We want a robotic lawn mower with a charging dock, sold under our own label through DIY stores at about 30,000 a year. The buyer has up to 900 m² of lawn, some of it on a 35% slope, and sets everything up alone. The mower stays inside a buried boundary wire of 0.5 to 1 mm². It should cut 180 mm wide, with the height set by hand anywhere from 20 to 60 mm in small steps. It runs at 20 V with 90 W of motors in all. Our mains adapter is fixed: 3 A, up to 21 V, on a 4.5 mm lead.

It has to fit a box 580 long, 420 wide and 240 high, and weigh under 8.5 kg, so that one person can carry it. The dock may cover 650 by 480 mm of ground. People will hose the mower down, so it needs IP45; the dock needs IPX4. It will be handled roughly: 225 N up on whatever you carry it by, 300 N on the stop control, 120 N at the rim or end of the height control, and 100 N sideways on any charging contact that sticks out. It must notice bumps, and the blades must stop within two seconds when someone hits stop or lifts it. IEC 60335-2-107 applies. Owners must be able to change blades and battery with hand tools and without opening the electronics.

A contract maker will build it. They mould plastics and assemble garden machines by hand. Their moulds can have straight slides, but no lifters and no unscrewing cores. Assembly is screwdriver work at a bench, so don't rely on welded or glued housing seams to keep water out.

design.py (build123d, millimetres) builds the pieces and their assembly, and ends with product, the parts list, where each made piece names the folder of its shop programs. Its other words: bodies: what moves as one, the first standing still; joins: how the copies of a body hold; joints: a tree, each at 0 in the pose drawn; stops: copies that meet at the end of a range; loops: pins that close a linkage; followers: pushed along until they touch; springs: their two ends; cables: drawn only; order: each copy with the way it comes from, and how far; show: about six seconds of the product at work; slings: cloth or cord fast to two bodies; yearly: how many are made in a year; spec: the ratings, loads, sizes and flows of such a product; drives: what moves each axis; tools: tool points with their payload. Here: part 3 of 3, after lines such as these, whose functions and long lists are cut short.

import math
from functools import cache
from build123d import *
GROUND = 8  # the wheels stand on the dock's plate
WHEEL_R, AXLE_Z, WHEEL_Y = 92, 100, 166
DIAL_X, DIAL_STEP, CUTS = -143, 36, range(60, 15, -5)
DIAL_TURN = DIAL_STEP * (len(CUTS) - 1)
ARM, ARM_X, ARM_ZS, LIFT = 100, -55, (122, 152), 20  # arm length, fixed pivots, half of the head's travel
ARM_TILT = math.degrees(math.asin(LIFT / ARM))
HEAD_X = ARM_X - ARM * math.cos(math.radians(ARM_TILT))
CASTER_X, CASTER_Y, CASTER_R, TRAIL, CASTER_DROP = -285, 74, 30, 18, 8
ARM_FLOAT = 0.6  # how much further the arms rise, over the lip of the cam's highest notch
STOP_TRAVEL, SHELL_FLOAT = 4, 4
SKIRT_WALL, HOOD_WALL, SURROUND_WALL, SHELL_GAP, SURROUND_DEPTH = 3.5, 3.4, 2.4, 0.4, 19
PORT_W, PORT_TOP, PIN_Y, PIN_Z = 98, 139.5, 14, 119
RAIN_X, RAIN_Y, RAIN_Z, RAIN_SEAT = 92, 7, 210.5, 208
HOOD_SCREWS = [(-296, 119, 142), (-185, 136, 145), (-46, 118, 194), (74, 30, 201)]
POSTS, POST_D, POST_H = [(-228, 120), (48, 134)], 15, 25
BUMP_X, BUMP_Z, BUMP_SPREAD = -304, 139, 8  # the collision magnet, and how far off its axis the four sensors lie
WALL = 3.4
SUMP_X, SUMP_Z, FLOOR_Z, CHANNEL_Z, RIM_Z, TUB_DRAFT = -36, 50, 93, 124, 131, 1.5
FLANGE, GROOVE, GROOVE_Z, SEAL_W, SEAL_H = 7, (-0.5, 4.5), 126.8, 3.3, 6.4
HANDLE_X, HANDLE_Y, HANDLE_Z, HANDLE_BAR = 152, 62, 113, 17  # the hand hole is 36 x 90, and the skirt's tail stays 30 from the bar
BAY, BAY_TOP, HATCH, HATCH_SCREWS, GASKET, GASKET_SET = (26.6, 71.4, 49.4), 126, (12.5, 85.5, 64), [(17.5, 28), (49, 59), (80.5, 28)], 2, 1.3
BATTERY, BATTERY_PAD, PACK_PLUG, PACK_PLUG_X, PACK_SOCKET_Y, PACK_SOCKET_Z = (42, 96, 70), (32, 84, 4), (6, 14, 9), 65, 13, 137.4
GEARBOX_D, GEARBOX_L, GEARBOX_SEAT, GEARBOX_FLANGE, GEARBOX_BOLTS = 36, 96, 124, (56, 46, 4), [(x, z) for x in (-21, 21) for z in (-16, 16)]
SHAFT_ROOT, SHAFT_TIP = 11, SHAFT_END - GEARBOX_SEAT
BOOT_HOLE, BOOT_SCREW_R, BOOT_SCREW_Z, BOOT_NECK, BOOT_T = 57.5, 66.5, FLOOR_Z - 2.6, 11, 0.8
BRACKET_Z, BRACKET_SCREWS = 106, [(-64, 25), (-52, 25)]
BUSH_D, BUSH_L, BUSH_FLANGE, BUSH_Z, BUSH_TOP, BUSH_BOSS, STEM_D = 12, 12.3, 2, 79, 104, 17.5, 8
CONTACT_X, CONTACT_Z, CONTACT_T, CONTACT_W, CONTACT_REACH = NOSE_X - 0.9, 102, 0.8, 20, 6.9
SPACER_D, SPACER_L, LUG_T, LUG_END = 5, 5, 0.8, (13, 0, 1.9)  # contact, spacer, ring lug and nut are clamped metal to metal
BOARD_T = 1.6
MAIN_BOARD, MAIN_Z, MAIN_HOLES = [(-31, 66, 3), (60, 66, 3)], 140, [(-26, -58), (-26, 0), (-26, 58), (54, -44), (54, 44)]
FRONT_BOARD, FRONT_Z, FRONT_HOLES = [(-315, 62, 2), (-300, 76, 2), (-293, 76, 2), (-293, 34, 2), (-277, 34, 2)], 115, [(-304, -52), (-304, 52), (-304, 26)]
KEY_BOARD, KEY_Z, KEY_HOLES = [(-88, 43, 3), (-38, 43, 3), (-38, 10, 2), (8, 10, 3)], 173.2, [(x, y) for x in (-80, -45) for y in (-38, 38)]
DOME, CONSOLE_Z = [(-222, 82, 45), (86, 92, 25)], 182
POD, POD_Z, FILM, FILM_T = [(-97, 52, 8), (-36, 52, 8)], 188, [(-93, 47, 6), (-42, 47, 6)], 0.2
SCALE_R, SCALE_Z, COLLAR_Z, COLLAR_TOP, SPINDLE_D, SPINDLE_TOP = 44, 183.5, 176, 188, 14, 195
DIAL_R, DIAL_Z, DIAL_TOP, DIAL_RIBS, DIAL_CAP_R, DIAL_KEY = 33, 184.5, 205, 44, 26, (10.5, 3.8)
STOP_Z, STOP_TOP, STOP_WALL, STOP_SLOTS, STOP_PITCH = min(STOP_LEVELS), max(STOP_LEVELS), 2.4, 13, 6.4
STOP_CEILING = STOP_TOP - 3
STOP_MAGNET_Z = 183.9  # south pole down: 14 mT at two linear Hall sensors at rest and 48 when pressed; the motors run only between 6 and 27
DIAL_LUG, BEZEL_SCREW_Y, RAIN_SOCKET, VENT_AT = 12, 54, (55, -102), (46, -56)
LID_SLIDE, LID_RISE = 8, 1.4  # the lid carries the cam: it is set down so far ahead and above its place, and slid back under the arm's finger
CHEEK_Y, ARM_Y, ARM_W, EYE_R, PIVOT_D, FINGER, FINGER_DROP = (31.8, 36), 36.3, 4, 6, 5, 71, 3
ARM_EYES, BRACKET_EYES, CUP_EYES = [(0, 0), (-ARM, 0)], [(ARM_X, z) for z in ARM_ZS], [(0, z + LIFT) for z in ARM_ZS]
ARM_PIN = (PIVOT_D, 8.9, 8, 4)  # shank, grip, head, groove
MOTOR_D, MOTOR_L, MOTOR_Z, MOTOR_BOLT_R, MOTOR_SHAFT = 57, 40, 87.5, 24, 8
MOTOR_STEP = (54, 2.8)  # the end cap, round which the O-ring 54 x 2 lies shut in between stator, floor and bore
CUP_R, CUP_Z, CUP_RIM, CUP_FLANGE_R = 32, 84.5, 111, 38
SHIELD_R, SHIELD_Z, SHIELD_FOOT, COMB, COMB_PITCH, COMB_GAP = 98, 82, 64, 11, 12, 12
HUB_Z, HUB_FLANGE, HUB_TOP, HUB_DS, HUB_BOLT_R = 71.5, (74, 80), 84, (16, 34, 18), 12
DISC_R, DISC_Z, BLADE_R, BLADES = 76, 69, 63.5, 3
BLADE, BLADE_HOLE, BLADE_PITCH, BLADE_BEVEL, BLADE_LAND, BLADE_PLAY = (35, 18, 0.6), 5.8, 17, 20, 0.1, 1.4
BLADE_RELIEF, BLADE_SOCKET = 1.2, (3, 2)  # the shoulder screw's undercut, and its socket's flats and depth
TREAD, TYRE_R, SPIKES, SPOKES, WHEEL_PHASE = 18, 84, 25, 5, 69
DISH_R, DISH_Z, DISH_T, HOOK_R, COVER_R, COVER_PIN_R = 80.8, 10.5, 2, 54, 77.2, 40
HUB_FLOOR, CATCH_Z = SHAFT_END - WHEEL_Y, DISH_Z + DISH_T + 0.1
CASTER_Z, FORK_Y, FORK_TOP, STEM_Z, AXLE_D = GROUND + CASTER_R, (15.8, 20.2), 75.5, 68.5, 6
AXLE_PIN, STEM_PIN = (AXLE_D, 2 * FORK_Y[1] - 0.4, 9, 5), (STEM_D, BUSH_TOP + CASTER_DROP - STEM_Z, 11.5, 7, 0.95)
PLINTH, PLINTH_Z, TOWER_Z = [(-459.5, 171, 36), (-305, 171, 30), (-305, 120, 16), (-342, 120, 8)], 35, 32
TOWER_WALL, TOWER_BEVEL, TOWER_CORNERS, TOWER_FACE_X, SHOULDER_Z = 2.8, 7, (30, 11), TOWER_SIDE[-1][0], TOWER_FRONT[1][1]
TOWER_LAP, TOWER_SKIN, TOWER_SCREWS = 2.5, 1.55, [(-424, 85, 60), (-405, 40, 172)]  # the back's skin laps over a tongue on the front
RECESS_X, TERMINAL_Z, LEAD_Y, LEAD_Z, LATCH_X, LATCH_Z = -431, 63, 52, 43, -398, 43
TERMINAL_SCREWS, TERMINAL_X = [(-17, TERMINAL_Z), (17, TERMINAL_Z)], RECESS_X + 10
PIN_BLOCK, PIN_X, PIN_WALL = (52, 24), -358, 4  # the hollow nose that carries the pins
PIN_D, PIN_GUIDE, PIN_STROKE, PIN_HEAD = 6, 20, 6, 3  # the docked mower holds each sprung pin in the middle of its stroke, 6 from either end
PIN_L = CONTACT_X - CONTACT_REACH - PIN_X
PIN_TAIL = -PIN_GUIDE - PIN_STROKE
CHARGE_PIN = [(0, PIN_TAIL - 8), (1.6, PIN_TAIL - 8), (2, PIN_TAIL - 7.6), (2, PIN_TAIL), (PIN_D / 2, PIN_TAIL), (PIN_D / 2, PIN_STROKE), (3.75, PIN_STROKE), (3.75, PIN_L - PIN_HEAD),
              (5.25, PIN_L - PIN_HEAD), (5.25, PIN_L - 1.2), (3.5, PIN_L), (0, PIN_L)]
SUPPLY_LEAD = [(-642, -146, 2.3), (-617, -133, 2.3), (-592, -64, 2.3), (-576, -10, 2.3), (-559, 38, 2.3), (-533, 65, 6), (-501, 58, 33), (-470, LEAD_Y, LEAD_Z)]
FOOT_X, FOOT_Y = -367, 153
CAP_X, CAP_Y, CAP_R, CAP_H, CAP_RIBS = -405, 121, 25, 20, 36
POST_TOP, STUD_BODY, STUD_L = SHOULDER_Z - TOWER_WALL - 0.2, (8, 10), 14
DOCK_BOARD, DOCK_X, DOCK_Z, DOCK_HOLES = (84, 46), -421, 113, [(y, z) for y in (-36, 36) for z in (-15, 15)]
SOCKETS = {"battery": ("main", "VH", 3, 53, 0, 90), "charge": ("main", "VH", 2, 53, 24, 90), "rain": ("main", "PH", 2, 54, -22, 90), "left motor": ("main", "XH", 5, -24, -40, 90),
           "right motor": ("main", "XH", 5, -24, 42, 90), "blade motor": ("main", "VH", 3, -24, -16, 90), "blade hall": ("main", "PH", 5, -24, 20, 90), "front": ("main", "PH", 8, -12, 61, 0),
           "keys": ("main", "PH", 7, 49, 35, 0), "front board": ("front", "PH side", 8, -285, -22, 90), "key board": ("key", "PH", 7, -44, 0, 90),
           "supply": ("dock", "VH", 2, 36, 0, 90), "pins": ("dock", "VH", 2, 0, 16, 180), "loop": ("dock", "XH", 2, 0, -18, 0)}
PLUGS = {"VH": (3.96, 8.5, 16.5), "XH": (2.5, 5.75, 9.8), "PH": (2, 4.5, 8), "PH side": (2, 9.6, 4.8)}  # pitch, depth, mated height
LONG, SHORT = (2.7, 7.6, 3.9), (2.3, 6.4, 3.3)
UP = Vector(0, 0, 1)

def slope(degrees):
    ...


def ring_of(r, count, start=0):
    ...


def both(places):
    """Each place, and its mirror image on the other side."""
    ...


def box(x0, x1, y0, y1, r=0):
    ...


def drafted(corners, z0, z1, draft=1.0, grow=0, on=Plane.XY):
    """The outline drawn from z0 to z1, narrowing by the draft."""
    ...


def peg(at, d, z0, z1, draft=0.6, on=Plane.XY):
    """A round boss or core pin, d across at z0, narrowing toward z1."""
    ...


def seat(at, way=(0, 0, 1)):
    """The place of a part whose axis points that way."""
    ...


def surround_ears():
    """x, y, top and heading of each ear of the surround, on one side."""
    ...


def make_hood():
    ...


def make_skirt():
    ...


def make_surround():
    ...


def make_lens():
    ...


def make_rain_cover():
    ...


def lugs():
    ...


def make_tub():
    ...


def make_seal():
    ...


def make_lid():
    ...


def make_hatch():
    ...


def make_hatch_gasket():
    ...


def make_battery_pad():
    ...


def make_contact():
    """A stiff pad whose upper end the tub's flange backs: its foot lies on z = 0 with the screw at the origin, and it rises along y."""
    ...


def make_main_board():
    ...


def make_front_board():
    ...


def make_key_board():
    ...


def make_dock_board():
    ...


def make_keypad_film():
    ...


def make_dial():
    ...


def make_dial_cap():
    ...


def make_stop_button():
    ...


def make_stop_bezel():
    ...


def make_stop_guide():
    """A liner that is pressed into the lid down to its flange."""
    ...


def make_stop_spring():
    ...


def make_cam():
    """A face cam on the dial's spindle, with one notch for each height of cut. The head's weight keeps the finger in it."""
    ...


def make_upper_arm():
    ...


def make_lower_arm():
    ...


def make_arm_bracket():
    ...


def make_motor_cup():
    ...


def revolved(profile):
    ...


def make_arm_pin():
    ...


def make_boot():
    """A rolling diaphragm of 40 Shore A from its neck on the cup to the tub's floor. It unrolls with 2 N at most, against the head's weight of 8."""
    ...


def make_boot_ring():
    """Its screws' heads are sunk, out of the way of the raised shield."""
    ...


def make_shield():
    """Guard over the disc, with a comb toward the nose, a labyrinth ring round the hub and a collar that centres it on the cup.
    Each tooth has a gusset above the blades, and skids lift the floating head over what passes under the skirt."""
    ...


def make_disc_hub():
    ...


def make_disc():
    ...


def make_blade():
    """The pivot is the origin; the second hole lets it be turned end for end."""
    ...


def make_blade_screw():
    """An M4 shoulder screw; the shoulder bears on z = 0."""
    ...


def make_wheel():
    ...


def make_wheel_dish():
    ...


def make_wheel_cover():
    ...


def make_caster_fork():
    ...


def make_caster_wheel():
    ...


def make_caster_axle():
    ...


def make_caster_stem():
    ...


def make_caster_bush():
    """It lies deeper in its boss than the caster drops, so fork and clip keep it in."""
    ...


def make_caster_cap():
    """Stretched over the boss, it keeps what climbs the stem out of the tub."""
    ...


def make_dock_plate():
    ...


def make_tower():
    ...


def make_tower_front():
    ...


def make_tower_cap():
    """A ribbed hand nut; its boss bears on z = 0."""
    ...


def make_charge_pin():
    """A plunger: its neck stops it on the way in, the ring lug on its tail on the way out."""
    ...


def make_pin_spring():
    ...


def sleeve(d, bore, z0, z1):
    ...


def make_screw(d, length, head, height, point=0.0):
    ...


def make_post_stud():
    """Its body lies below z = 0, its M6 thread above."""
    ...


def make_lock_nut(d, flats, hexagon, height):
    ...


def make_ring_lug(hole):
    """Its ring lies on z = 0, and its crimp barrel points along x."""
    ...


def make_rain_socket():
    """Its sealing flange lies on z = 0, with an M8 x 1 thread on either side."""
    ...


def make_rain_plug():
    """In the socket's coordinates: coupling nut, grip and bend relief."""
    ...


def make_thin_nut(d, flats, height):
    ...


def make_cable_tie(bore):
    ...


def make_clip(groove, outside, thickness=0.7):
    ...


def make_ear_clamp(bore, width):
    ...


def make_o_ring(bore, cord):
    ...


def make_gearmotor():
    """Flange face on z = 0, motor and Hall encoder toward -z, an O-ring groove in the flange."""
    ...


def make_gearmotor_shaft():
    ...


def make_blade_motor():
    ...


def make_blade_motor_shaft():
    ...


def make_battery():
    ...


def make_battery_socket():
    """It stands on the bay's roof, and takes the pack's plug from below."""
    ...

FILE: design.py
def make_shell_post():
    """A rubber bobbin with an M4 thread in its foot and an M4 stud on top."""
    r = POST_D / 2
    return revolved([(2, 0), (r, 0), (r, 2), (r - 2, POST_H / 2, 20), (r, POST_H - 2), (r, POST_H), (2, POST_H), (2, POST_H + 8), (0, POST_H + 8), (0, 7.5), (2, 7.5)])


def make_grommet(hole, panel, bore):
    r = hole / 2
    with BuildPart() as grommet:
        add(revolved([(0, 1.8), (r + 1, 1.8), (r + 1.5, 0), (r, 0), (r, -panel), (r + 1, -panel), (r, -panel - 2), (0, -panel - 2)]))
        add(peg((0, 0), bore, 2, -panel - 3, 0), mode=Mode.SUBTRACT)
    return grommet.part


def make_loop_terminal():
    """Its flange lies on z = 0; the block stands out toward -z, with a lever under each pole."""
    with BuildPart() as terminal:
        with BuildSketch():
            RectangleRounded(42, 16, 3)
            with Locations(*[(y, 0) for y, z in TERMINAL_SCREWS]):
                Circle(SHORT[2] / 2, mode=Mode.SUBTRACT)
        extrude(amount=2)
        add(drafted(box(-11, 11, -7, 7), 0, -21, 0))
        add([drafted(box(y - 4, y + 4, -7, -2), -13, -21, 0) for y in (-5.5, 5.5)] + [peg((y, 2.5), 2.6, -21, -14, 0) for y in (-5.5, 5.5)], mode=Mode.SUBTRACT)
    return terminal.part


def make_terminal_lever():
    with BuildPart() as lever:
        with BuildSketch(Plane.YZ):
            Polygon((-2, -13), (-2, -22), (-4, -26), (-6.8, -26), (-6.8, -13), align=None)
        extrude(amount=3.9, both=True)
    return lever.part


def make_plug(family, poles):
    """A header with its plug in it, standing on the board; a side plug opens toward -y."""
    pitch, depth, height = PLUGS[family]
    length = (poles - 1) * pitch + 3.9
    with BuildPart() as plug:
        if family == "PH side":
            add([drafted(box(-length / 2, length / 2, -6.2, 1.4), 0, height, 0), drafted(box(0.6 - length / 2, length / 2 - 0.6, 1.4 - depth, -6.2), 0.4, height - 0.4, 0)])
        else:
            add([drafted(box(-length / 2, length / 2, -depth / 2, depth / 2), 0, 0.7 * height, 0), drafted(box(0.4 - length / 2, length / 2 - 0.4, 0.5 - depth / 2, depth / 2 - 0.5), 0.7 * height, height, 0)])
            add(drafted(box(-pitch / 2, pitch / 2, depth / 2 - 0.5, depth / 2), 0.7 * height, 0.9 * height, 0))
    return plug.part

# ---------------------------------------------------------------- places
DOWN, SIDES = (0, 0, -1), (-1, 1)
HOME, HEAD = Location(), Pos(HEAD_X, 0, 0)
WHEELS = [Pos(0, side * WHEEL_Y, AXLE_Z) * Rot(-90 * side, 0, 0) * Rot(0, 0, WHEEL_PHASE) for side in SIDES]
GEARMOTORS = [Pos(0, side * GEARBOX_SEAT, AXLE_Z) * Rot(-90 * side, 0, 0) for side in SIDES]
CASTERS = [Pos(CASTER_X, side * CASTER_Y, 0) for side in SIDES]
ARMS = [Pos(ARM_X, 0, z) * Rot(0, ARM_TILT, 0) for z in ARM_ZS]
PIVOTS = [(x, side, z) for x, z in BRACKET_EYES + [(HEAD_X + x, z) for x, z in CUP_EYES] for side in SIDES]
PIN_SEAT = ARM_Y + ARM_W + 0.2
BLADE_SEATS = [HEAD * Rot(0, 0, 360 * k / BLADES) * Pos(BLADE_R, 0, DISC_Z) for k in range(BLADES)]
FLIP = Rot(180, 0, 0)
TERMINAL = Plane.YZ.location * Pos(0, TERMINAL_Z, TERMINAL_X)
FACE_OF_CONTACT = [Plane((CONTACT_X, y, CONTACT_Z), x_dir=(0, -1, 0), z_dir=(-1, 0, 0)).location for y in (-PIN_Y, PIN_Y)]
CONTACT_LUGS = [Plane((CONTACT_X + SPACER_L, side * PIN_Y, CONTACT_Z), x_dir=(0, side, 0), z_dir=(1, 0, 0)).location for side in SIDES]
PINS = [seat((PIN_X, side * PIN_Y, PIN_Z), (1, 0, 0)) for side in SIDES]
PIN_LUGS = [Plane((PIN_X + PIN_TAIL, side * PIN_Y, PIN_Z), x_dir=(0, side, 0), z_dir=(-1, 0, 0)).location for side in SIDES]
RAIN_SEAT_ON_LID = Pos(*RAIN_SOCKET, RIM_Z + WALL)
LEAD = seat((-451.1, LEAD_Y, LEAD_Z), (-1, 0, 0.1))

ARM_CLIPS = [seat((x, side * (PIN_SEAT - ARM_PIN[1] - 0.02), z), (0, -side, 0)) for x, side, z in PIVOTS]
AXLE_CLIPS = [caster * seat((TRAIL, -AXLE_PIN[1] / 2 - 0.02, CASTER_Z), (0, -1, 0)) for caster in CASTERS]

BOARD_FACES = {"main": Pos(0, 0, MAIN_Z + BOARD_T), "front": Pos(0, 0, FRONT_Z + BOARD_T), "key": Pos(0, 0, KEY_Z) * FLIP, "dock": Plane.YZ.location * Pos(0, DOCK_Z, DOCK_X + BOARD_T)}


def plug_name(socket):
    return "Plug {} {}".format(*SOCKETS[socket][1:3])


def plug_copy(socket):
    return f"{plug_name(socket)}-{[name for name in SOCKETS if plug_name(name) == plug_name(socket)].index(socket) + 1}"


def plug_place(socket):
    board, family, poles, x, y, turn = SOCKETS[socket]
    return BOARD_FACES[board] * Pos(x, y) * Rot(0, 0, turn)


def plugs(family, poles):
    plug = make_plug(family, poles)
    return [plug_place(name) * plug for name, socket in SOCKETS.items() if socket[1:3] == (family, poles)]

def plugs_on(*boards):
    return [plug_copy(name) for name, socket in SOCKETS.items() if socket[0] in boards]


# Fasteners, by what they hold.
FASTENERS = {
    "Screw 3.5x13": {
        "tower": [seat((x + 3, y, z), (1, 0, 0)) for x, y, z in both(TOWER_SCREWS)],
        "tower foot": [seat((x, y, PLINTH_Z + 0.25)) for x, y in both([(FOOT_X, FOOT_Y)])],
        "bracket": [seat((x, y, BRACKET_Z + WALL)) for x, y in both(BRACKET_SCREWS)],
        "boot": [seat((HEAD_X + x, y, BOOT_SCREW_Z), DOWN) for x, y in ring_of(BOOT_SCREW_R, 6)],
        "lid": [seat((x, y, RIM_Z + WALL)) for x, y, heading in lugs()],
        "hatch": [seat((x, y, SUMP_Z - GASKET_SET - WALL), DOWN) for x, y in both(HATCH_SCREWS)],
        "hood": [seat((x, y, z - SKIRT_WALL), DOWN) for x, y, z in both(HOOD_SCREWS)],
        "dial": [seat((DIAL_X, 0, SPINDLE_TOP + 2.5))]},
    "Screw 2.9x9.5": {
        "dock board": [seat((DOCK_X + BOARD_T, y, DOCK_Z + z), (1, 0, 0)) for y, z in DOCK_HOLES],
        "terminal": [seat((TERMINAL_X + 2, y, z), (1, 0, 0)) for y, z in TERMINAL_SCREWS],
        "battery socket": [seat((x, y, PACK_SOCKET_Z + 2)) for x, y in both([(PACK_PLUG_X, PACK_SOCKET_Y)])],
        "main board": [seat((x, y, MAIN_Z + BOARD_T)) for x, y in MAIN_HOLES],
        "front board": [seat((x, y, FRONT_Z + BOARD_T)) for x, y in FRONT_HOLES],
        "key board": [seat((x, y, KEY_Z), DOWN) for x, y in KEY_HOLES],
        "bezel": [seat((x, y, CONSOLE_Z + 2.5)) for x, y in both([(0, BEZEL_SCREW_Y)])],
        "surround": [seat((x, y, z - 3), DOWN) for x, y, z, heading in both(surround_ears())],
        "wheel covers": [wheel * Pos(0, 0, DISH_Z) * FLIP for wheel in WHEELS]},
    "Screw M4x10": {
        "posts": [seat((x, y, RIM_Z - 4), DOWN) for x, y in both(POSTS)],
        "motor": [seat((HEAD_X + x, y, SHIELD_Z), DOWN) for x, y in ring_of(MOTOR_BOLT_R, 4, 45)],
        "hub": [seat((HEAD_X, 0, HUB_Z - 1), DOWN)],
        **{f"gearmotor {k}": [motor * Pos(x, y, GEARBOX_FLANGE[2]) for x, y in GEARBOX_BOLTS] for k, motor in enumerate(GEARMOTORS, 1)}},
    "Insert M4": {
        "posts": [seat((x, y, RIM_Z + POST_H), DOWN) for x, y in both(POSTS)],
        "disc": [place * FLIP for place in BLADE_SEATS],
        **{f"gearmotor {k}": [motor * Pos(x, y) for x, y in GEARBOX_BOLTS] for k, motor in enumerate(GEARMOTORS, 1)}},
    "Lock nut M3": {
        "contacts": [lug * Pos(0, 0, LUG_T) for lug in CONTACT_LUGS],
        "rain": [seat((x, y, RAIN_SEAT - 3), DOWN) for x, y in both([(RAIN_X, RAIN_Y)])]},
    "Lock nut M4": {
        "pins": [lug * Pos(0, 0, LUG_T) for lug in PIN_LUGS]}}


def every(fastener):
    return [place for places in FASTENERS[fastener].values() for place in places]


def held(fastener, *uses):
    """The names of the copies of a fastener that serve these uses."""
    served = [use for use, places in FASTENERS[fastener].items() for place in places]
    return [f"{fastener}-{k + 1}" for k, use in enumerate(served) if use in uses]


def copies(name, first, last=None):
    return [f"{name}-{k}" for k in range(first, (last or first) + 1)]


if __name__ == "__main__":
    wheel, dish, cover, gearmotor, shaft = make_wheel(), make_wheel_dish(), make_wheel_cover(), make_gearmotor(), make_gearmotor_shaft()
    fork, caster_wheel, axle, stem, bush = make_caster_fork(), make_caster_wheel(), make_caster_axle(), make_caster_stem(), make_caster_bush()
    arm_pin, blade, blade_screw, contact, charge_pin, cap, post = make_arm_pin(), make_blade(), make_blade_screw(), make_contact(), make_charge_pin(), make_tower_cap(), make_shell_post()
    long_screw, short_screw, lever = make_screw(3.5, 13, 6.6, 2.9, 3.5), make_screw(2.9, 9.5, 5.5, 2.4, 2.9), make_terminal_lever()
    m3x12, m4x8, m4x10, m5x12 = (make_screw(*size) for size in ((3, 12, 5.6, 2.4), (4, 8, 7.6, 2.2), (4, 10, 7.6, 2.2), (5, 12, 9.5, 2.75)))
    pin_spring, lug_m3, lug_m4, spacer = make_pin_spring(), make_ring_lug(3.2), make_ring_lug(4.3), sleeve(SPACER_D, 3.2, -SPACER_L, 0)
    nut_m3, nut_m4, stud, washer = make_lock_nut(3, 5.5, 2.4, 4), make_lock_nut(4, 7, 3.2, 5), make_post_stud(), sleeve(10, 5.3, 0, 1)
    clip, axle_clip, stem_clip, caster_cap = make_clip(4, 9), make_clip(5, 11), make_clip(7, 14, 0.9), make_caster_cap()
    insert_m4, insert_m6, magnet, flange_ring, contact_ring = sleeve(5, 4, -6, 0), sleeve(7, 6, -10, 0), sleeve(8, 0, 0, 3), make_o_ring(38, 2), make_o_ring(SPACER_D, 1.5)
    assembly = Compound(children=[
        HOME * make_dock_plate(),  # Dock plate-1
        HOME * make_tower(),  # Tower-1
        HOME * make_tower_front(),  # Tower front-1
        *[Pos(x, y, SHOULDER_Z - 0.2) * cap for x, y in both([(CAP_X, CAP_Y)])],  # Tower cap
        *[seat((x, y, SHOULDER_Z - 0.2), DOWN) * insert_m6 for x, y in both([(CAP_X, CAP_Y)])],  # Insert M6
        *[Pos(x, y, POST_TOP) * stud for x, y in both([(CAP_X, CAP_Y)])],  # Post stud
        *[place * charge_pin for place in PINS],  # Charge pin
        *[place * pin_spring for place in PINS],  # Pin spring
        *[place * lug_m4 for place in PIN_LUGS],  # Ring lug M4
        Plane.YZ.location * Pos(0, DOCK_Z, DOCK_X) * make_dock_board(),  # Dock board-1
        TERMINAL * make_loop_terminal(),  # Loop terminal-1
        TERMINAL * Pos(-5.5, 0, 0) * lever,  # Red terminal lever-1
        TERMINAL * Pos(5.5, 0, 0) * lever,  # Black terminal lever-1
        LEAD * make_grommet(9, TOWER_WALL, 4.5),  # Lead grommet-1
        seat((-445.9, LEAD_Y, LEAD_Z), (1, 0, 0)) * make_cable_tie(4.5),  # Cable tie-1
        HOME * make_tub(),  # Tub-1
        Pos(0, 0, (GROOVE_Z + RIM_Z - SEAL_H) / 2) * make_seal(),  # Seal-1
        HOME * make_lid(),  # Lid-1
        HOME * make_hatch(),  # Hatch-1
        Pos(0, 0, SUMP_Z - (GASKET + GASKET_SET) / 2) * make_hatch_gasket(),  # Hatch gasket-1
        Pos(sum(BAY[:2]) / 2, 0, SUMP_Z + WALL) * make_battery_pad(),  # Battery pad-1
        Pos(sum(BAY[:2]) / 2, 0, BAY_TOP - BATTERY[2]) * make_battery(),  # Battery-1
        HOME * make_battery_socket(),  # Battery socket-1
        Pos(0, 0, MAIN_Z) * make_main_board(),  # Main board-1
        Pos(0, 0, FRONT_Z) * make_front_board(),  # Front board-1
        Pos(0, 0, KEY_Z) * make_key_board(),  # Key board-1
        Pos(0, 0, POD_Z) * make_keypad_film(),  # Keypad film-1
        RAIN_SEAT_ON_LID * make_rain_socket(),  # Rain socket-1
        RAIN_SEAT_ON_LID * Pos(0, 0, -WALL) * FLIP * make_thin_nut(8, 13, 4),  # Nut M8x1-1
        RAIN_SEAT_ON_LID * make_rain_plug(),  # Rain plug-1
        Pos(*VENT_AT, CONSOLE_Z) * sleeve(12, 0, 0, 0.3),  # Vent-1
        *[place * Pos(0, 0, -0.575) * contact_ring for place in FACE_OF_CONTACT],  # Contact O-ring
        *[place * contact for place in FACE_OF_CONTACT],  # Contact
        *[place * spacer for place in FACE_OF_CONTACT],  # Contact spacer
        *[place * lug_m3 for place in CONTACT_LUGS],  # Ring lug M3
        *[place * Pos(0, 0, CONTACT_T) * m3x12 for place in FACE_OF_CONTACT],  # Sealing screw M3x12
        HOME * make_skirt(),  # Skirt-1
        HOME * make_hood(),  # Hood-1
        HOME * make_surround(),  # Surround-1
        HOME * make_lens(),  # Lens-1
        HOME * make_rain_cover(),  # Rain cover-1
        *[Pos(x, y, RAIN_Z) * m3x12 for x, y in both([(RAIN_X, RAIN_Y)])],  # Rain pin
        *[Pos(x, y, RIM_Z) * post for x, y in both(POSTS)],  # Shell post
        Pos(BUMP_X, 0, BUMP_Z) * sleeve(10, 0, 0, 5),  # Magnet 10x5-1
        HOME * make_stop_button(),  # Stop button-1
        Pos(0, 0, STOP_MAGNET_Z) * sleeve(6, 0, 0, 3),  # Magnet 6x3-1
        HOME * make_stop_bezel(),  # Stop bezel-1
        HOME * make_stop_guide(),  # Stop guide-1
        Pos(0, 0, CONSOLE_Z) * make_stop_spring(),  # Stop spring-1
        Pos(DIAL_X, 0, 0) * make_dial(),  # Dial-1
        Pos(DIAL_X, 0, DIAL_TOP - 1.8) * make_dial_cap(),  # Dial cap-1
        Pos(DIAL_X, 0, 0) * make_cam(),  # Cam-1
        Pos(DIAL_X, 0, COLLAR_TOP - 1.4) * make_o_ring(SPINDLE_D, 2),  # Dial O-ring-1
        HOME * make_arm_bracket(),  # Arm bracket-1
        ARMS[0] * make_lower_arm(),  # Lower arm-1
        ARMS[1] * make_upper_arm(),  # Upper arm-1
        *[seat((x, side * PIN_SEAT, z), (0, side, 0)) * arm_pin for x, side, z in PIVOTS],  # Arm pin
        HEAD * make_motor_cup(),  # Motor cup-1
        HEAD * make_boot(),  # Boot-1
        HEAD * Pos(0, 0, CUP_RIM - BOOT_NECK + 1) * make_ear_clamp(2 * CUP_R + 3.1, 7),  # Boot clamp-1
        HEAD * make_boot_ring(),  # Boot ring-1
        HEAD * make_shield(),  # Shield-1
        HEAD * make_blade_motor(),  # Blade motor-1
        HEAD * Pos(0, 0, MOTOR_Z + MOTOR_STEP[1] / 2) * make_o_ring(MOTOR_STEP[0], 2),  # Motor O-ring-1
        HEAD * make_blade_motor_shaft(),  # Blade motor shaft-1
        HEAD * make_disc_hub(),  # Disc hub-1
        HEAD * Pos(0, 0, HUB_Z - 1) * sleeve(12, 4.3, 0, 1),  # Hub washer-1
        HEAD * make_disc(),  # Disc-1
        *[seat((HEAD_X + x, y, HUB_Z), DOWN) * m4x8 for x, y in ring_of(HUB_BOLT_R, 3, 60)],  # Screw M4x8
        *[place * Pos(0, 0, -BLADE_PLAY) * blade for place in BLADE_SEATS],  # Blade
        *[place * FLIP * blade_screw for place in BLADE_SEATS],  # Blade screw
        *[place * gearmotor for place in GEARMOTORS],  # Gearmotor
        *[place * Pos(0, 0, 0.5) * flange_ring for place in GEARMOTORS],  # Flange O-ring
        *[place * Rot(0, 0, WHEEL_PHASE) * shaft for place in GEARMOTORS],  # Gearmotor shaft
        *[place * wheel for place in WHEELS],  # Wheel
        *[place * dish for place in WHEELS],  # Wheel dish
        *[place * cover for place in WHEELS],  # Wheel cover
        *[place * Pos(0, 0, HUB_FLOOR + 3) * washer for place in WHEELS],  # Washer M5
        *[place * Pos(0, 0, HUB_FLOOR + 4) * m5x12 for place in WHEELS],  # Screw M5x12
        *[place * end * bush for place in CASTERS for end in (Pos(0, 0, BUSH_Z), Pos(0, 0, BUSH_TOP) * FLIP)],  # Caster bush
        *[place * fork for place in CASTERS],  # Caster fork
        *[place * Pos(0, 0, STEM_Z) * FLIP * stem for place in CASTERS],  # Caster stem
        *[place * Pos(0, 0, STEM_Z + STEM_PIN[1] + 0.02) * Rot(0, 0, 180) * stem_clip for place in CASTERS],  # Clip 7
        *[place * Pos(0, 0, STEM_Z + STEM_PIN[1] + 2.8) * magnet for place in CASTERS],  # Magnet 8x3
        *[place * caster_cap for place in CASTERS],  # Caster cap
        *[place * seat((TRAIL, AXLE_PIN[1] / 2, CASTER_Z), (0, 1, 0)) * axle for place in CASTERS],  # Caster axle
        *[place * seat((TRAIL, 0, CASTER_Z), (0, 1, 0)) * caster_wheel for place in CASTERS],  # Caster wheel
        *[place * long_screw for place in every("Screw 3.5x13")],  # Screw 3.5x13
        *[place * short_screw for place in every("Screw 2.9x9.5")],  # Screw 2.9x9.5
        *[place * m4x10 for place in every("Screw M4x10")],  # Screw M4x10
        *[place * insert_m4 for place in every("Insert M4")],  # Insert M4
        *[place * clip for place in ARM_CLIPS],  # Clip 4
        *[place * axle_clip for place in AXLE_CLIPS],  # Clip 5
        *[place * nut_m3 for place in every("Lock nut M3")],  # Lock nut M3
        *[place * nut_m4 for place in every("Lock nut M4")],  # Lock nut M4
        *[plug for plug in plugs("VH", 2)],  # Plug VH 2
        *[plug for plug in plugs("VH", 3)],  # Plug VH 3
        *[plug for plug in plugs("XH", 2)],  # Plug XH 2
        *[plug for plug in plugs("XH", 5)],  # Plug XH 5
        *[plug for plug in plugs("PH", 2)],  # Plug PH 2
        *[plug for plug in plugs("PH", 5)],  # Plug PH 5
        *[plug for plug in plugs("PH", 7)],  # Plug PH 7
        *[plug for plug in plugs("PH", 8)],  # Plug PH 8
        *[plug for plug in plugs("PH side", 8)],  # Plug PH side 8
    ])


# ---------------------------------------------------------------- product
ORANGE, GREY, BLACK, STEEL = "#f58a4e plastic", "#45454b plastic", "#2e2e32 plastic", "stainless steel"
MADE = {  # the foam is closed-cell EPDM sponge
    "Dock plate": ("PP", BLACK), "Tower": ("ASA", GREY), "Tower front": ("ASA", GREY), "Tower cap": ("ASA", BLACK), "Charge pin": ("brass C260", "nickel"), "Dock board": ("FR4", "green"),
    "Pin spring": ("stainless steel 304", STEEL), "Stop guide": ("acetal (POM)", "white plastic"),
    "Tub": ("PP-GF30", BLACK), "Seal": ("foam", "light grey foam"), "Lid": ("ASA", BLACK), "Hatch": ("ASA", BLACK), "Hatch gasket": ("foam", "black foam"),
    "Battery pad": ("foam", "dark grey foam"), "Main board": ("FR4", "green"), "Front board": ("FR4", "green"), "Key board": ("FR4", "green"), "Keypad film": ("PET", GREY),
    "Contact": ("brass C260", "nickel"), "Skirt": ("PP", GREY), "Hood": ("ASA", ORANGE), "Surround": ("ASA", GREY), "Lens": ("PC", "#55555f glossy plastic"), "Rain cover": ("ASA", BLACK),
    "Stop button": ("ASA", "#b8303f plastic"), "Stop bezel": ("ASA", BLACK), "Stop spring": ("stainless steel 304", STEEL), "Dial": ("ASA", ORANGE), "Dial cap": ("ASA", ORANGE),
    "Cam": ("acetal (POM)", "white plastic"), "Arm bracket": ("PA6-GF30", BLACK), "Lower arm": ("PA6-GF30", BLACK), "Upper arm": ("PA6-GF30", BLACK), "Arm pin": ("stainless steel 304", STEEL),
    "Motor cup": ("PP-GF30", BLACK), "Boot": ("rubber EPDM", "black rubber"), "Boot ring": ("PP-GF30", BLACK), "Shield": ("PP-GF30", BLACK), "Disc hub": ("aluminium 6061-T6", "aluminium"),
    "Disc": ("PA6-GF30", BLACK), "Blade": ("stainless steel 420", STEEL), "Blade screw": ("stainless steel 304", STEEL), "Wheel": ("PP-GF30", BLACK), "Wheel dish": ("ASA", ORANGE), "Wheel cover": ("ASA", GREY),
    "Caster bush": ("acetal (POM)", "white plastic"), "Caster cap": ("rubber EPDM", "black rubber"), "Caster fork": ("PA6-GF30", BLACK),
    "Caster stem": ("stainless steel 304", STEEL), "Caster axle": ("stainless steel 304", STEEL), "Caster wheel": ("PP-GF30", BLACK)}
STANDARD = {  # machine screws without a lock nut and the blade screws go in with medium thread-locker, the shell posts' studs with a cyanoacrylate one that is safe on ASA
    "Screw 3.5x13": "TAPPING 3.5x13", "Screw 2.9x9.5": "TAPPING 2.9x9.5", "Rain pin": "ISO7045 M3x12", "Screw M4x8": "ISO7380 M4x8", "Screw M4x10": "ISO7380 M4x10",
    "Screw M5x12": "ISO7380 M5x12", "Lock nut M3": "ISO10511 M3", "Lock nut M4": "ISO10511 M4", "Washer M5": "ISO7089 M5", "Nut M8x1": "ISO4035 M8x1",
    "Clip 4": "DIN6799 4", "Clip 5": "DIN6799 5", "Clip 7": "DIN6799 7"}
GEARMOTOR = "DC gear motor 36 mm, 18 V 15 W, ratio 169:1, with Hall encoder and lip seal"
BLADE_MOTOR = "brushless motor 57 mm, 18 V 60 W, 2800 rpm, with Hall sensors, two 608 bearings and shaft seal"
LOOP_TERMINAL = "spring terminal, two poles, 3 A"


def thread(d, pitch, start, end, male=False):
    return {"male": male, "d": d, "pitch": pitch, "from": list(start), "to": list(end)}


pieces = {name: {"folder": name.lower().replace(" ", "_"), "material": material, "finish": finish} for name, (material, finish) in MADE.items()}
pieces |= {name: {"bought": size, "finish": STEEL} for name, size in STANDARD.items()}
pieces |= {
    "Insert M4": {"bought": "INSERT M4x6"}, "Insert M6": {"bought": "INSERT M6x10"}, "Magnet 6x3": {"bought": "MAGNET 6x3"}, "Magnet 8x3": {"bought": "MAGNET 8x3"}, "Magnet 10x5": {"bought": "MAGNET 10x5"},
    "Dial O-ring": {"bought": "ORING 14x2"}, "Flange O-ring": {"bought": "ORING 38x2"}, "Contact O-ring": {"bought": "ORING 5x1.5"}, "Motor O-ring": {"bought": "ORING 54x2"},
    "Post stud": {"bought": "heat-set stud M6 x 14, knurled body 8 x 10", "material": "brass C360", "finish": "brass", "threads": [thread(6, 1, (0, 0, 0), (0, 0, STUD_L), True)]},
    "Cable tie": {"bought": "cable tie 2.5 x 100, as cord grip", "material": "PA6", "finish": BLACK},
    "Battery socket": {"bought": "battery socket, three poles, 15 A, keyed, with leads", "material": "PA6", "finish": BLACK, "grams": 4},
    "Boot clamp": {"bought": "stepless ear clamp 68 x 7", "material": "stainless steel 304", "finish": STEEL},
    "Vent": {"bought": "self-adhesive acoustic vent, membrane on a PET ring, 12 mm, IP67", "material": "PET", "finish": "white plastic", "grams": 0.1},
    "Hub washer": {"bought": "wide washer ISO 7093, 4.3 x 12 x 1", "material": "stainless steel 304", "finish": STEEL},
    "Gearmotor": {"bought": GEARMOTOR, "material": "steel", "finish": "zinc steel", "grams": 500},
    "Gearmotor shaft": {"bought": GEARMOTOR, "material": "stainless steel 304", "finish": STEEL, "grams": 45, "threads": [thread(5, 0.8, (0, 0, SHAFT_TIP), (0, 0, SHAFT_TIP - 11))]},
    "Blade motor": {"bought": BLADE_MOTOR, "material": "aluminium", "finish": "aluminium", "grams": 480,
                    "threads": [thread(4, 0.7, (x, y, MOTOR_Z), (x, y, MOTOR_Z + 7)) for x, y in ring_of(MOTOR_BOLT_R, 4, 45)]},
    "Blade motor shaft": {"bought": BLADE_MOTOR, "material": "stainless steel 304", "finish": STEEL, "grams": 22, "threads": [thread(4, 0.7, (0, 0, HUB_Z + 0.5), (0, 0, HUB_Z + 11))]},
    "Battery": {"bought": "lithium-ion battery pack 20 V 5.5 Ah, 5S2P 18650, with protection board, thermistor and keyed plug", "material": "ABS", "finish": "blue plastic", "grams": 700},
    "Shell post": {"bought": "rubber mount 15 x 25, M4 stud and M4 thread", "material": "rubber NR", "finish": "black rubber", "grams": 9,
                   "threads": [thread(4, 0.7, (0, 0, 0), (0, 0, 7)), thread(4, 0.7, (0, 0, POST_H), (0, 0, POST_H + 8), True)]},
    "Lead grommet": {"bought": "strain relief grommet for a 9 mm hole", "material": "rubber EPDM", "finish": "black rubber", "grams": 1},
    "Rain socket": {"bought": "M8 panel connector, IEC 61076-2-104, IP67, with a seal under its flange and with leads", "material": "brass C360", "finish": "nickel", "grams": 5,
                    "threads": [thread(8, 1, (0, 0, 0), (0, 0, -10), True), thread(8, 1, (0, 0, 2.5), (0, 0, 9), True)]},
    "Rain plug": {"bought": "M8 cable connector, IEC 61076-2-104, IP67, keyed, moulded on its lead", "material": "PA6", "finish": BLACK, "grams": 5, "threads": [thread(8, 1, (0, 0, 3.5), (0, 0, 9))]},
    "Contact spacer": {"bought": "spacer sleeve 5 x 3.2 x 5, nickel-plated brass", "material": "brass C360", "finish": "nickel"},
    "Loop terminal": {"bought": LOOP_TERMINAL, "material": "ABS", "finish": BLACK, "grams": 8},
    "Red terminal lever": {"bought": LOOP_TERMINAL, "material": "ABS", "finish": "#d8383f plastic", "grams": 0.5},
    "Black terminal lever": {"bought": LOOP_TERMINAL, "material": "ABS", "finish": BLACK, "grams": 0.5}}
pieces |= {plug_name(name): {"bought": f"JST {family[:2]} connector, {poles} poles, header with keyed plug", "material": "PA6", "finish": "white plastic"} for name, (board, family, poles, *place) in SOCKETS.items()}
pieces |= {f"Ring lug M{d}": {"bought": f"crimp ring terminal M{d}, tinned copper, for 1.5 mm2", "material": "copper", "finish": "tin"} for d in (3, 4)}
pieces["Sealing screw M3x12"] = {"bought": "sealing screw M3x12, pan head, with an O-ring in a groove under it", "material": "stainless steel 304", "finish": STEEL,
                                 "threads": [thread(3, 0.5, (0, 0, 0), (0, 0, -12), True)]}
pieces["Keypad film"]["flexible"] = True
pieces["Disc hub"]["threads"] = [thread(4, 0.7, (x, y, HUB_FLANGE[0]), (x, y, HUB_FLANGE[1])) for x, y in ring_of(HUB_BOLT_R, 3, 60)]
pieces["Blade screw"]["threads"] = [thread(4, 0.7, (0, 0, -6), (0, 0, -BLADE_RELIEF), True)]
pieces["Charge pin"]["threads"] = [thread(4, 0.7, (0, 0, CHARGE_PIN[0][1]), (0, 0, PIN_TAIL - 0.7), True)]

NAMES = ("left", "right")
# The shell (skirt, hood, surround and what they carry) floats SHELL_FLOAT fore and aft on its four rubber posts, and a bump moves its magnet between two pairs of Hall sensors;
bodies = {
    "dock": ["Dock plate-1"],
    "chassis": [f"{name}-1" for name in ("Tub", "Seal", "Lid", "Hatch", "Hatch gasket", "Battery pad", "Battery", "Battery socket", "Main board", "Front board", "Key board", "Keypad film", "Vent", "Skirt", "Hood", "Surround",
                                         "Lens", "Rain cover", "Rain socket", "Nut M8x1", "Rain plug", "Magnet 10x5", "Stop bezel", "Stop guide", "Stop spring", "Dial O-ring", "Arm bracket", "Boot ring")]
    + [copy for name in ("Contact", "Contact O-ring", "Contact spacer", "Ring lug M3", "Sealing screw M3x12", "Rain pin", "Gearmotor", "Flange O-ring", "Caster cap") for copy in copies(name, 1, 2)]
    + copies("Caster bush", 1, 4) + copies("Shell post", 1, 4) + copies("Arm pin", 1, 4) + copies("Clip 4", 1, 4) + copies("Lock nut M3", 1, 4)
    + held("Screw 3.5x13", "bracket", "boot", "lid", "hatch", "hood") + held("Screw 2.9x9.5", "battery socket", "main board", "front board", "key board", "bezel", "surround")
    + held("Screw M4x10", "posts", "gearmotor 1", "gearmotor 2") + held("Insert M4", "posts", "gearmotor 1", "gearmotor 2") + plugs_on("main", "front", "key"),
    "dial": ["Dial-1", "Dial cap-1", "Cam-1"] + held("Screw 3.5x13", "dial"),
    "stop button": ["Stop button-1", "Magnet 6x3-1"],
    "upper arm": ["Upper arm-1"],
    "lower arm": ["Lower arm-1"],
    "head": ["Motor cup-1", "Boot-1", "Boot clamp-1", "Shield-1", "Blade motor-1", "Motor O-ring-1"] + copies("Arm pin", 5, 8) + copies("Clip 4", 5, 8) + held("Screw M4x10", "motor"),
    "disc": ["Blade motor shaft-1", "Disc hub-1", "Hub washer-1", "Disc-1"] + copies("Screw M4x8", 1, 3) + copies("Blade screw", 1, BLADES) + held("Screw M4x10", "hub") + held("Insert M4", "disc")}
bodies |= {f"blade {k}": [f"Blade-{k}"] for k in range(1, BLADES + 1)}
X, Y, Z = [1, 0, 0], [0, 1, 0], [0, 0, 1]
RUN_OUT, STEER = 400, 60  # how far it backs out of the dock, and turns away
joints = [
    {"name": "travel", "type": "turn-slide", "on": "dock", "moves": "chassis", "at": [0, 0, GROUND], "axis": X, "about": Z, "range": {"slide": [0, 520], "turn": [-180, 180]},
     "after": {"travel.slide": RUN_OUT}, "loose": True},
    {"name": "dial", "type": "hinge", "on": "chassis", "moves": "dial", "at": [DIAL_X, 0, COLLAR_TOP], "axis": list(DOWN), "range": [0, DIAL_TURN], "holds_by": ["Dial O-ring-1", "Cam-1"]},  # and by the cam's notches
    {"name": "stop", "type": "slide", "on": "chassis", "moves": "stop button", "at": [0, 0, STOP_Z], "axis": list(DOWN), "range": [0, STOP_TRAVEL]},
    {"name": "lift", "type": "hinge", "on": "chassis", "moves": "upper arm", "at": [ARM_X, 0, ARM_ZS[1]], "axis": Y, "range": [-2 * ARM_TILT, ARM_FLOAT]},
    {"name": "lower arm", "type": "hinge", "on": "chassis", "moves": "lower arm", "at": [ARM_X, 0, ARM_ZS[0]], "axis": Y, "range": [-2 * ARM_TILT, ARM_FLOAT]},
    {"name": "head", "type": "hinge", "on": "upper arm", "moves": "head", "at": [HEAD_X, 0, CUP_EYES[1][1]], "axis": Y, "range": [-ARM_FLOAT, 2 * ARM_TILT]},
    {"name": "disc", "type": "hinge", "on": "head", "moves": "disc", "at": [HEAD_X, 0, MOTOR_Z], "axis": Z}]
joints += [{"name": f"blade {k + 1}", "type": "hinge", "on": "disc", "moves": f"blade {k + 1}", "at": list(place.position - UP), "axis": Z} for k, place in enumerate(BLADE_SEATS)]
joins = [["Lens-1", "Surround-1", "glue"], ["Keypad film-1", "Lid-1", "glue"], ["Dial cap-1", "Dial-1", "glue"], ["Battery pad-1", "Hatch-1", "glue"], ["Magnet 10x5-1", "Hood-1", "glue"],
         ["Magnet 6x3-1", "Stop button-1", "glue"], ["Tower-1", "Dock plate-1", "snap"], ["Boot clamp-1", "Boot-1", "clamp"], ["Vent-1", "Lid-1", "glue"],
         ["Stop guide-1", "Lid-1", "press"]]
joins += [[pin, cheek, "press"] for pin, cheek in zip(copies("Arm pin", 1, 8), ["Arm bracket-1"] * 4 + ["Motor cup-1"] * 4)]
joins += [[plug_copy(name), f"{socket[0].capitalize()} board-1", "solder"] for name, socket in SOCKETS.items()]  # only the header is soldered, and the plug pulls out of it
joins += [[copy, "Tub-1", "press"] for copy in copies("Caster bush", 1, 4) + copies("Caster cap", 1, 2)]
insert_holders = ["Hood-1"] * 2 + ["Skirt-1"] * 2 + ["Disc-1"] * BLADES + ["Tub-1"] * 8 + copies("Tower cap", 1, 2) + ["Dock plate-1"] * 2
joins += [[insert, holder, "press"] for insert, holder in zip(copies("Insert M4", 1, 15) + copies("Insert M6", 1, 2) + copies("Post stud", 1, 2), insert_holders)]  # knurled, and melted in with a hot tip
for k, (name, side) in enumerate(zip(NAMES, SIDES), 1):
    bodies[f"{name} wheel"] = [f"{piece}-{k}" for piece in ("Wheel", "Wheel dish", "Wheel cover", "Gearmotor shaft", "Washer M5", "Screw M5x12")] + [held("Screw 2.9x9.5", "wheel covers")[k - 1]]
    bodies[f"{name} caster"] = [f"{piece}-{k}" for piece in ("Caster fork", "Caster stem", "Caster axle", "Clip 5", "Clip 7", "Magnet 8x3")]
    bodies[f"{name} caster wheel"] = [f"Caster wheel-{k}"]
    bodies[f"{name} pin"] = [f"{piece}-{k}" for piece in ("Charge pin", "Ring lug M4", "Lock nut M4")]
    joints += [
        {"name": f"{name} pin", "type": "slide", "on": "dock", "moves": f"{name} pin", "at": [PIN_X, side * PIN_Y, PIN_Z], "axis": X, "range": [-PIN_STROKE, PIN_STROKE]},
        {"name": f"{name} wheel", "type": "hinge", "on": "chassis", "moves": f"{name} wheel", "at": [0, side * GEARBOX_SEAT, AXLE_Z], "axis": Y},
        {"name": f"{name} caster", "type": "turn-slide", "on": "chassis", "moves": f"{name} caster", "at": [CASTER_X, side * CASTER_Y, BUSH_Z], "axis": Z,
         "range": {"slide": [-CASTER_DROP, 0], "turn": [-360, 360]}, "holds_by": "load", "lifted": True},
        {"name": f"{name} caster wheel", "type": "hinge", "on": f"{name} caster", "moves": f"{name} caster wheel", "at": [CASTER_X + TRAIL, side * CASTER_Y, CASTER_Z], "axis": Y}]
    joins += [[f"Wheel dish-{k}", f"Wheel-{k}", "snap"], [f"Caster stem-{k}", f"Caster fork-{k}", "press"], [f"Magnet 8x3-{k}", f"Caster stem-{k}", "glue"]]


def put(names, way, travel=40):
    return {"put": [names] if isinstance(names, str) else names, "from": list(way), "travel": travel}


def group(name, first, *steps):
    return {"group": name, "steps": [{"put": [first] if isinstance(first, str) else first}, *steps]}


def clip_on(name, place):
    return put(name, (place * Pos(-1, 0, 0)).position - place.position, 12)


def board(name, way):
    return group(f"{name} board", f"{name.capitalize()} board-1", put(plugs_on(name), way, 20))


BACK = [-1, 0, 0]
dock_steps = [
    {"put": ["Dock plate-1"]}, put(copies("Post stud", 1, 2), Z),
    group("tower front", "Tower front-1", put(copies("Pin spring", 1, 2), X), put(copies("Charge pin", 1, 2), X), put(copies("Ring lug M4", 1, 2), BACK), put(held("Lock nut M4", "pins"), BACK)),
    board("dock", X),
    group("tower", "Tower-1", put(["Loop terminal-1", "Red terminal lever-1", "Black terminal lever-1"], X, 100), put(held("Screw 2.9x9.5", "terminal"), X), put("Lead grommet-1", BACK),
          {"put": ["Cable tie-1"], "in_place": "tied"},
          put("@dock board", X, 100), put(held("Screw 2.9x9.5", "dock board"), X), put("@tower front", X, 80), put(held("Screw 3.5x13", "tower"), X, 60)),
    put("@tower", Z, 140), put(held("Screw 3.5x13", "tower foot"), Z)]
chassis_steps, wheel_steps = [], []

for k, (name, side) in enumerate(zip(NAMES, SIDES), 1):
    out, inward = [0, side, 0], [0, -side, 0]
    dock_steps += [group(f"{name} cap", f"Tower cap-{k}", put(f"Insert M6-{k}", DOWN)), put(f"@{name} cap", Z)]
    chassis_steps += [
        put(held("Insert M4", f"gearmotor {k}"), out),
        group(f"{name} drive", [f"Gearmotor-{k}", f"Gearmotor shaft-{k}"], put(f"Flange O-ring-{k}", inward, 110)), put(f"@{name} drive", out, 130),
        put(held("Screw M4x10", f"gearmotor {k}"), out), put(f"Caster bush-{2 * k - 1}", DOWN), put(f"Caster bush-{2 * k}", Z),
        group(f"{name} caster", f"Caster fork-{k}", put(f"Caster stem-{k}", DOWN, 90), put(f"Caster wheel-{k}", DOWN), put(f"Caster axle-{k}", Y, 50),
              clip_on(f"Clip 5-{k}", AXLE_CLIPS[k - 1])),
        put(f"@{name} caster", DOWN, 80), put(f"Clip 7-{k}", X, 14), put(f"Magnet 8x3-{k}", Z), put(f"Caster cap-{k}", Z)]
    wheel_steps += [
        put(f"Wheel-{k}", out, 70), put(f"Washer M5-{k}", out), put(f"Screw M5x12-{k}", out),
        group(f"{name} trim", f"Wheel cover-{k}", put(f"Wheel dish-{k}", inward), put(held("Screw 2.9x9.5", "wheel covers")[k - 1], inward)), put(f"@{name} trim", out)]
pin_steps = lambda *pairs: [step for n in pairs for step in (put(f"Arm pin-{n}", (0, PIVOTS[n - 1][1], 0), 14), clip_on(f"Clip 4-{n}", ARM_CLIPS[n - 1]))]
chassis_steps += [
    *(put(copies(name, 1, 2), BACK) for name in ("Contact spacer", "Contact O-ring", "Contact", "Sealing screw M3x12")), {"put": copies("Ring lug M3", 1, 2), "path": [[6.6, 0, 0], [0, 0, 40]]},
    put(held("Lock nut M3", "contacts"), X, 10),
    put("Battery socket-1", Z), put(held("Screw 2.9x9.5", "battery socket"), Z),
    board("front", Z), put("@front board", Z), put(held("Screw 2.9x9.5", "front board"), Z), board("main", Z), put("@main board", Z), put(held("Screw 2.9x9.5", "main board"), Z),
    group("blade motor", ["Blade motor-1", "Blade motor shaft-1"], put("Motor O-ring-1", DOWN)),
    group("cutting head", "Motor cup-1", put("Lower arm-1", Z, 70), *pin_steps(5, 6), put("Arm bracket-1", DOWN, 70), *pin_steps(1, 2), put("@blade motor", Z, 120)),
    put("@cutting head", Z, 100), put(held("Screw 3.5x13", "bracket"), Z, 70),
    put("Boot-1", DOWN, 60), put("Boot clamp-1", DOWN, 60), put("Boot ring-1", DOWN, 60), put(held("Screw 3.5x13", "boot"), DOWN), put("Shield-1", DOWN, 70), put(held("Screw M4x10", "motor"), DOWN),
    put("Upper arm-1", Z, 60), *pin_steps(3, 4, 7, 8), put("Seal-1", Z, 80),
    group("stop button", "Stop button-1", put("Magnet 6x3-1", DOWN)),
    board("key", DOWN),
    group("lid", "Lid-1", put("@key board", DOWN, 60), put(held("Screw 2.9x9.5", "key board"), DOWN), put("Keypad film-1", Z), put(["Rain socket-1", "Vent-1"], Z), put("Nut M8x1-1", DOWN),
          put("Stop guide-1", Z), put("Stop spring-1", Z), put("@stop button", Z, 50), put("Stop bezel-1", Z, 50), put(held("Screw 2.9x9.5", "bezel"), Z),
          put("Cam-1", DOWN, 70), put("Dial O-ring-1", Z), put("Dial-1", Z), put(held("Screw 3.5x13", "dial"), Z), put("Dial cap-1", Z)),
    {"put": ["@lid"], "path": [[-LID_SLIDE, 0, LID_RISE], [0, 0, 90]]}, put(held("Screw 3.5x13", "lid"), Z),  # a fixture holds the head up meanwhile
    put("Battery-1", DOWN, 90), group("hatch", "Hatch-1", put("Battery pad-1", Z), put("Hatch gasket-1", Z)), put("@hatch", DOWN), put(held("Screw 3.5x13", "hatch"), DOWN),
    put("Disc hub-1", DOWN), put("Hub washer-1", DOWN), put(held("Screw M4x10", "hub"), DOWN),
    group("disc", "Disc-1", put(held("Insert M4", "disc"), DOWN), put(copies("Blade", 1, BLADES), DOWN), put(copies("Blade screw", 1, BLADES), DOWN)), put("@disc", DOWN), put(copies("Screw M4x8", 1, 3), DOWN),
    group("skirt", "Skirt-1", put(copies("Insert M4", 3, 4), DOWN)),
    group("shell", "Hood-1", put(copies("Insert M4", 1, 2), DOWN), put("Magnet 10x5-1", DOWN), put("Surround-1", DOWN, 130), put(held("Screw 2.9x9.5", "surround"), DOWN), put("Lens-1", BACK, 20),
          put("@skirt", DOWN, 130), put(held("Screw 3.5x13", "hood"), DOWN), put(copies("Shell post", 1, 4), DOWN),
          put("Rain cover-1", Z), put(copies("Rain pin", 1, 2), Z), put(held("Lock nut M3", "rain"), DOWN)),
    put("@shell", Z, 200), put(held("Screw M4x10", "posts"), DOWN),
    {"put": ["Rain plug-1"], "path": [[0, 0, 7], [-30, 0, 0], [0, -100, 0]]}]  # through the left wheel arch


def driven(back, turn):
    """The joints' values when the mower has backed so far and then turned so many degrees on the spot."""
    rolled = {name: round(math.degrees(back / WHEEL_R) - side * turn * WHEEL_Y / WHEEL_R) for name, side in zip(NAMES, SIDES)}
    casters = round(-math.degrees(back / CASTER_R) + turn * CASTER_X / CASTER_R)
    return {"travel.slide": back, "travel.turn": turn} | {f"{name} wheel": rolled[name] for name in NAMES} | {f"{name} caster wheel": casters for name in NAMES}


def lead(d, colour, body, *corners, start=None, sweep=0.1):
    """A cable along straight runs between corners, bent to 3.3 diameters. start: another body, and how many of the first bends move with it."""
    spots = [Vector(corner) for corner in corners]
    ways = [(b - a).normalized() for a, b in zip(spots, spots[1:])]
    stations = [(0, spots[0], ways[0])]
    for k, (spot, come, go) in enumerate(zip(spots[1:], ways, ways[1:]), 1):
        reach = max(3.3 * d * slope(come.get_angle(go) / 2), sweep * min((spot - spots[k - 1]).length, (spots[k + 1] - spot).length))
        stations += [(k, spot - come * reach, come), (k, spot + go * reach, go)]
    stations.append((len(spots), spots[-1], ways[-1]))
    return {"d": d, "finish": f"{colour} rubber", "through": [[start[0] if start and k <= start[1] else body, [round(v, 2) for v in spot], [round(v, 3) for v in way]] for k, spot, way in stations]}


def into(socket, rise, across=0):
    """The last two corners of a cable that comes straight into a plug."""
    height = PLUGS[SOCKETS[socket][1]][2]
    return [(plug_place(socket) * Pos(across, 0, z)).position for z in (height + rise, height)]


# The mains adapter at the far end of the dock's lead is the pack's charger: constant current 3 A, then constant voltage 21 V. It and the loop wire in the lawn are left out
# Rails. Dock: up to 21 V (20 nominal) 3 A from the charger's lead, fused at 5 A, to the loop driver and, switched, to the two pins; plus is the left pin and the left contact.
# Mower: BAT 15 to 21 V from the pack, fused at 10 A; VMOT 9 A peak behind the stop latch; VSYS from the pack or the contacts, whichever is higher, and from it 5 V 1 A and 3.3 V 0.5 A,
# which the power key or the dock switches on and the controller holds.
# Each wheel motor: a DRV8871 limited to 2 A, five cores with its Hall encoder. Blade motor: six MOSFETs, 5 A peak, three cores, and five for its Hall sensors.
# Front board (wire coils, lift and collision sensors): eight cores. Key board (keys, lamps, and the stop button's two Hall sensors, either of which trips the latch): seven cores.
# Rain pins: two wires to an input, through a plug on the lid that frees the shell. Charging contacts: two wires to the charge switch and its shunt. Battery socket: plus, minus and thermistor.
cables = [lead(4.5, "black", "dock", *SUPPLY_LEAD, (-435, LEAD_Y, LEAD_Z), (-387, LEAD_Y, LEAD_Z), *into("supply", 16), sweep=0.45)]
cables += [lead(1.2, "white", "chassis", (PACK_PLUG_X - 1, 0, PACK_SOCKET_Z + 2), (PACK_PLUG_X - 1, 0, 163), *into("battery", 5)),
           lead(3.5, "grey", "chassis", (plug_place("front board") * Pos(0, -8.2, 2.4)).position, (-255, SOCKETS["front board"][4], 119), (-240, 69, 120), (-44, 69, 120), (-44, 69, 163), *into("front", 13))]
for side, name, colour, blade, d, pin_lug, contact_lug in zip(SIDES, NAMES, ("red", "black"), ("blade motor", "blade hall"), (4, 3), PIN_LUGS, CONTACT_LUGS):
    pin_end, contact_end = ((lug * Pos(LUG_END)).position for lug in (pin_lug, contact_lug))
    rain_x, rain_y = RAIN_SOCKET[0] + 0.7 * side, RAIN_SOCKET[1] + 0.7 * side
    cables += [
        lead(2, colour, "dock", pin_end, (pin_end.X, side * 44, PIN_Z), (-389, side * 44, 157), (-394, side * 2, 157), *into("pins", 9, -2 * side), start=(f"{name} pin", 1)),
        lead(1.6, colour, "dock", (TERMINAL_X + 2, side * 5.5, TERMINAL_Z), (-401, side * 5.5, TERMINAL_Z), *into("loop", 8.5, 1.25 * side)),
        lead(2.2, colour, "chassis", (PACK_PLUG_X + 1, side * 4, PACK_SOCKET_Z + 2), (PACK_PLUG_X + 3, side * 4, 166), *into("battery", 8, 3.96 * side)),
        lead(2, colour, "chassis", contact_end, (contact_end.X, side * 39, CONTACT_Z), (-264 - 2 * side, side * 39, 107), (-252 - 2 * side, 77 + 1.5 * side, 112), (-40, 77 + 1.5 * side, 112), (-22, 75 + 1.5 * side, 130),
             (40 + 2 * side, 73 + 1.5 * side, 130), (44 + 2 * side, 71 + 1.5 * side, 169), *into("charge", 11 + 1.5 * side, 2 * side)),
        lead(1.2, colour, "chassis", (RAIN_X, side * RAIN_Y, RAIN_Z - 12), (RAIN_X, side * RAIN_Y, 190), (98 + side, -25, 165), (96 + side, -85, 165), (rain_x + 14, rain_y, 186 + side),
             (rain_x, rain_y, 186 + side), (rain_x, rain_y, RIM_Z + WALL + 30)),
        lead(1.2, colour, "chassis", (rain_x, rain_y, RIM_Z + WALL - 10), (rain_x, rain_y, 108 + side), (rain_x + 8, -80, 108 + side), (rain_x + 8, -74, 168 + side), *into("rain", 18.4 + side, side)),
        lead(2.2, colour, "chassis", *into("key board", 10.5, 2 * side)[::-1], (-5, -2 * side, 155), (20, 35 - 1.5 * side, 162 - 1.5 * side), *into("keys", 12 - 1.5 * side, -2 * side)),
        lead(3, "black", "chassis", (0, side * (GEARBOX_SEAT - GEARBOX_L), AXLE_Z + 8), (0, side * 10, AXLE_Z + 8), (-37, side * 11, 114), (-37, side * 11, 163), *into(f"{name} motor", 11.5)),
        lead(d, "black", "chassis", (HEAD_X - 23, side * 8, MOTOR_Z + MOTOR_L), (HEAD_X - 25, side * 8, 152), (HEAD_X - 32, side * 58, 152), (HEAD_X + 5, side * 58, 153), (-75, side * 58, 133), (-37, side * 58, 133),
             (-36, side * 56, 171), *into(blade, 171 - MAIN_Z - BOARD_T - PLUGS[SOCKETS[blade][1]][2]), start=("head", 3))]

product = {
    "name": "Robotic lawn mower, 20 V, with charging dock",
    "yearly": 30000,
    "pieces": pieces,
    "bodies": bodies,
    "joins": joins,
    "joints": joints,
    "loops": [{"between": ["head", "lower arm"], "at": [HEAD_X, 0, CUP_EYES[0][1]], "axis": Y}],
    "followers": [{"joint": "lift", "between": ["Upper arm-1", "Cam-1"], "toward": -1}]
    + [{"joint": f"{name} pin", "between": [f"Charge pin-{k}", f"Contact-{k}"], "toward": 1} for k, name in enumerate(NAMES, 1)],
    "stops": [{"joint": "stop", "at": 0, "between": ["Stop button-1", "Stop bezel-1"]}, {"joint": "stop", "at": STOP_TRAVEL, "between": ["Stop button-1", "Lid-1"]},
              {"joint": "dial", "at": 0, "between": ["Dial-1", "Lid-1"]}, {"joint": "dial", "at": DIAL_TURN, "between": ["Dial-1", "Lid-1"]},
              {"joint": "travel.slide", "at": 0, "between": ["Skirt-1", "Tower front-1"]}]
    + [{"joint": f"{name} pin", "at": at, "between": [f"{piece}-{k}", "Tower front-1"]} for k, name in enumerate(NAMES, 1) for piece, at in (("Charge pin", -PIN_STROKE), ("Ring lug M4", PIN_STROKE))],
    "springs": [{"copy": "Stop spring-1", "from": ["chassis", [0, 0, CONSOLE_Z]], "to": ["stop button", [0, 0, STOP_CEILING]]}]
    + [{"copy": f"Pin spring-{k}", "from": ["dock", [PIN_X, side * PIN_Y, PIN_Z]], "to": [f"{name} pin", [PIN_X + PIN_L - PIN_HEAD, side * PIN_Y, PIN_Z]]} for k, (name, side) in enumerate(zip(NAMES, SIDES), 1)],
    "slings": [["Boot-1", "chassis", "head"]],  # a thin rubber diaphragm that rolls as the head moves; it resists with a quarter of the head's weight at most
    "drives": [{"joint": f"{name} wheel", "by": [f"Gearmotor-{k}", f"Gearmotor shaft-{k}"], "rated": 2.5, "peak": 4.5, "speed": 218} for k, name in enumerate(NAMES, 1)]
    + [{"joint": "disc", "by": ["Blade motor-1", "Blade motor shaft-1"], "rated": 0.2, "peak": 0.3, "speed": 16800}],
    "cables": cables,
    "order": dock_steps + [group("mower", "Tub-1", *chassis_steps, *wheel_steps), put("@mower", X, 520)],
    "show": [{"move": {"dial": DIAL_TURN}, "seconds": 1.1}, {"move": {"dial": DIAL_TURN / 2}, "seconds": 0.5},
             {"move": driven(RUN_OUT, 0) | {"left caster.turn": 180, "right caster.turn": -180}, "seconds": 1.8},
             {"move": driven(RUN_OUT, STEER) | {"left caster.turn": 90, "right caster.turn": -270, "disc": -1440}, "seconds": 1.6},
             {"move": {"disc": -2160}, "seconds": 0.6, "steady": True},
             {"move": {"stop": STOP_TRAVEL}, "seconds": 0.3}, {"move": {"stop": 0}, "seconds": 0.3}],
    "tools": [{"on": "Disc-1", "at": [HEAD_X, 0, DISC_Z], "payload_kg": 0}],
    "spec": {"grams": 8800,
             "volts": 20, "watts": 90, "ip": 45,  # the mower's; the dock is IPX4
             "loads": [{"on": "Dial-1", "newtons": 120, "way": Y, "at": [DIAL_X + DIAL_R, 0, SPINDLE_TOP]}, {"on": "Stop button-1", "newtons": 300, "way": list(DOWN)},
                       {"on": "Tub-1", "newtons": 225, "way": Z, "at": [HANDLE_X - HANDLE_BAR / 2, 0, HANDLE_Z]},
                       {"on": "Charge pin-1", "newtons": 100, "way": list(DOWN), "at": [PIN_X + PIN_L, -PIN_Y, PIN_Z]}]}}
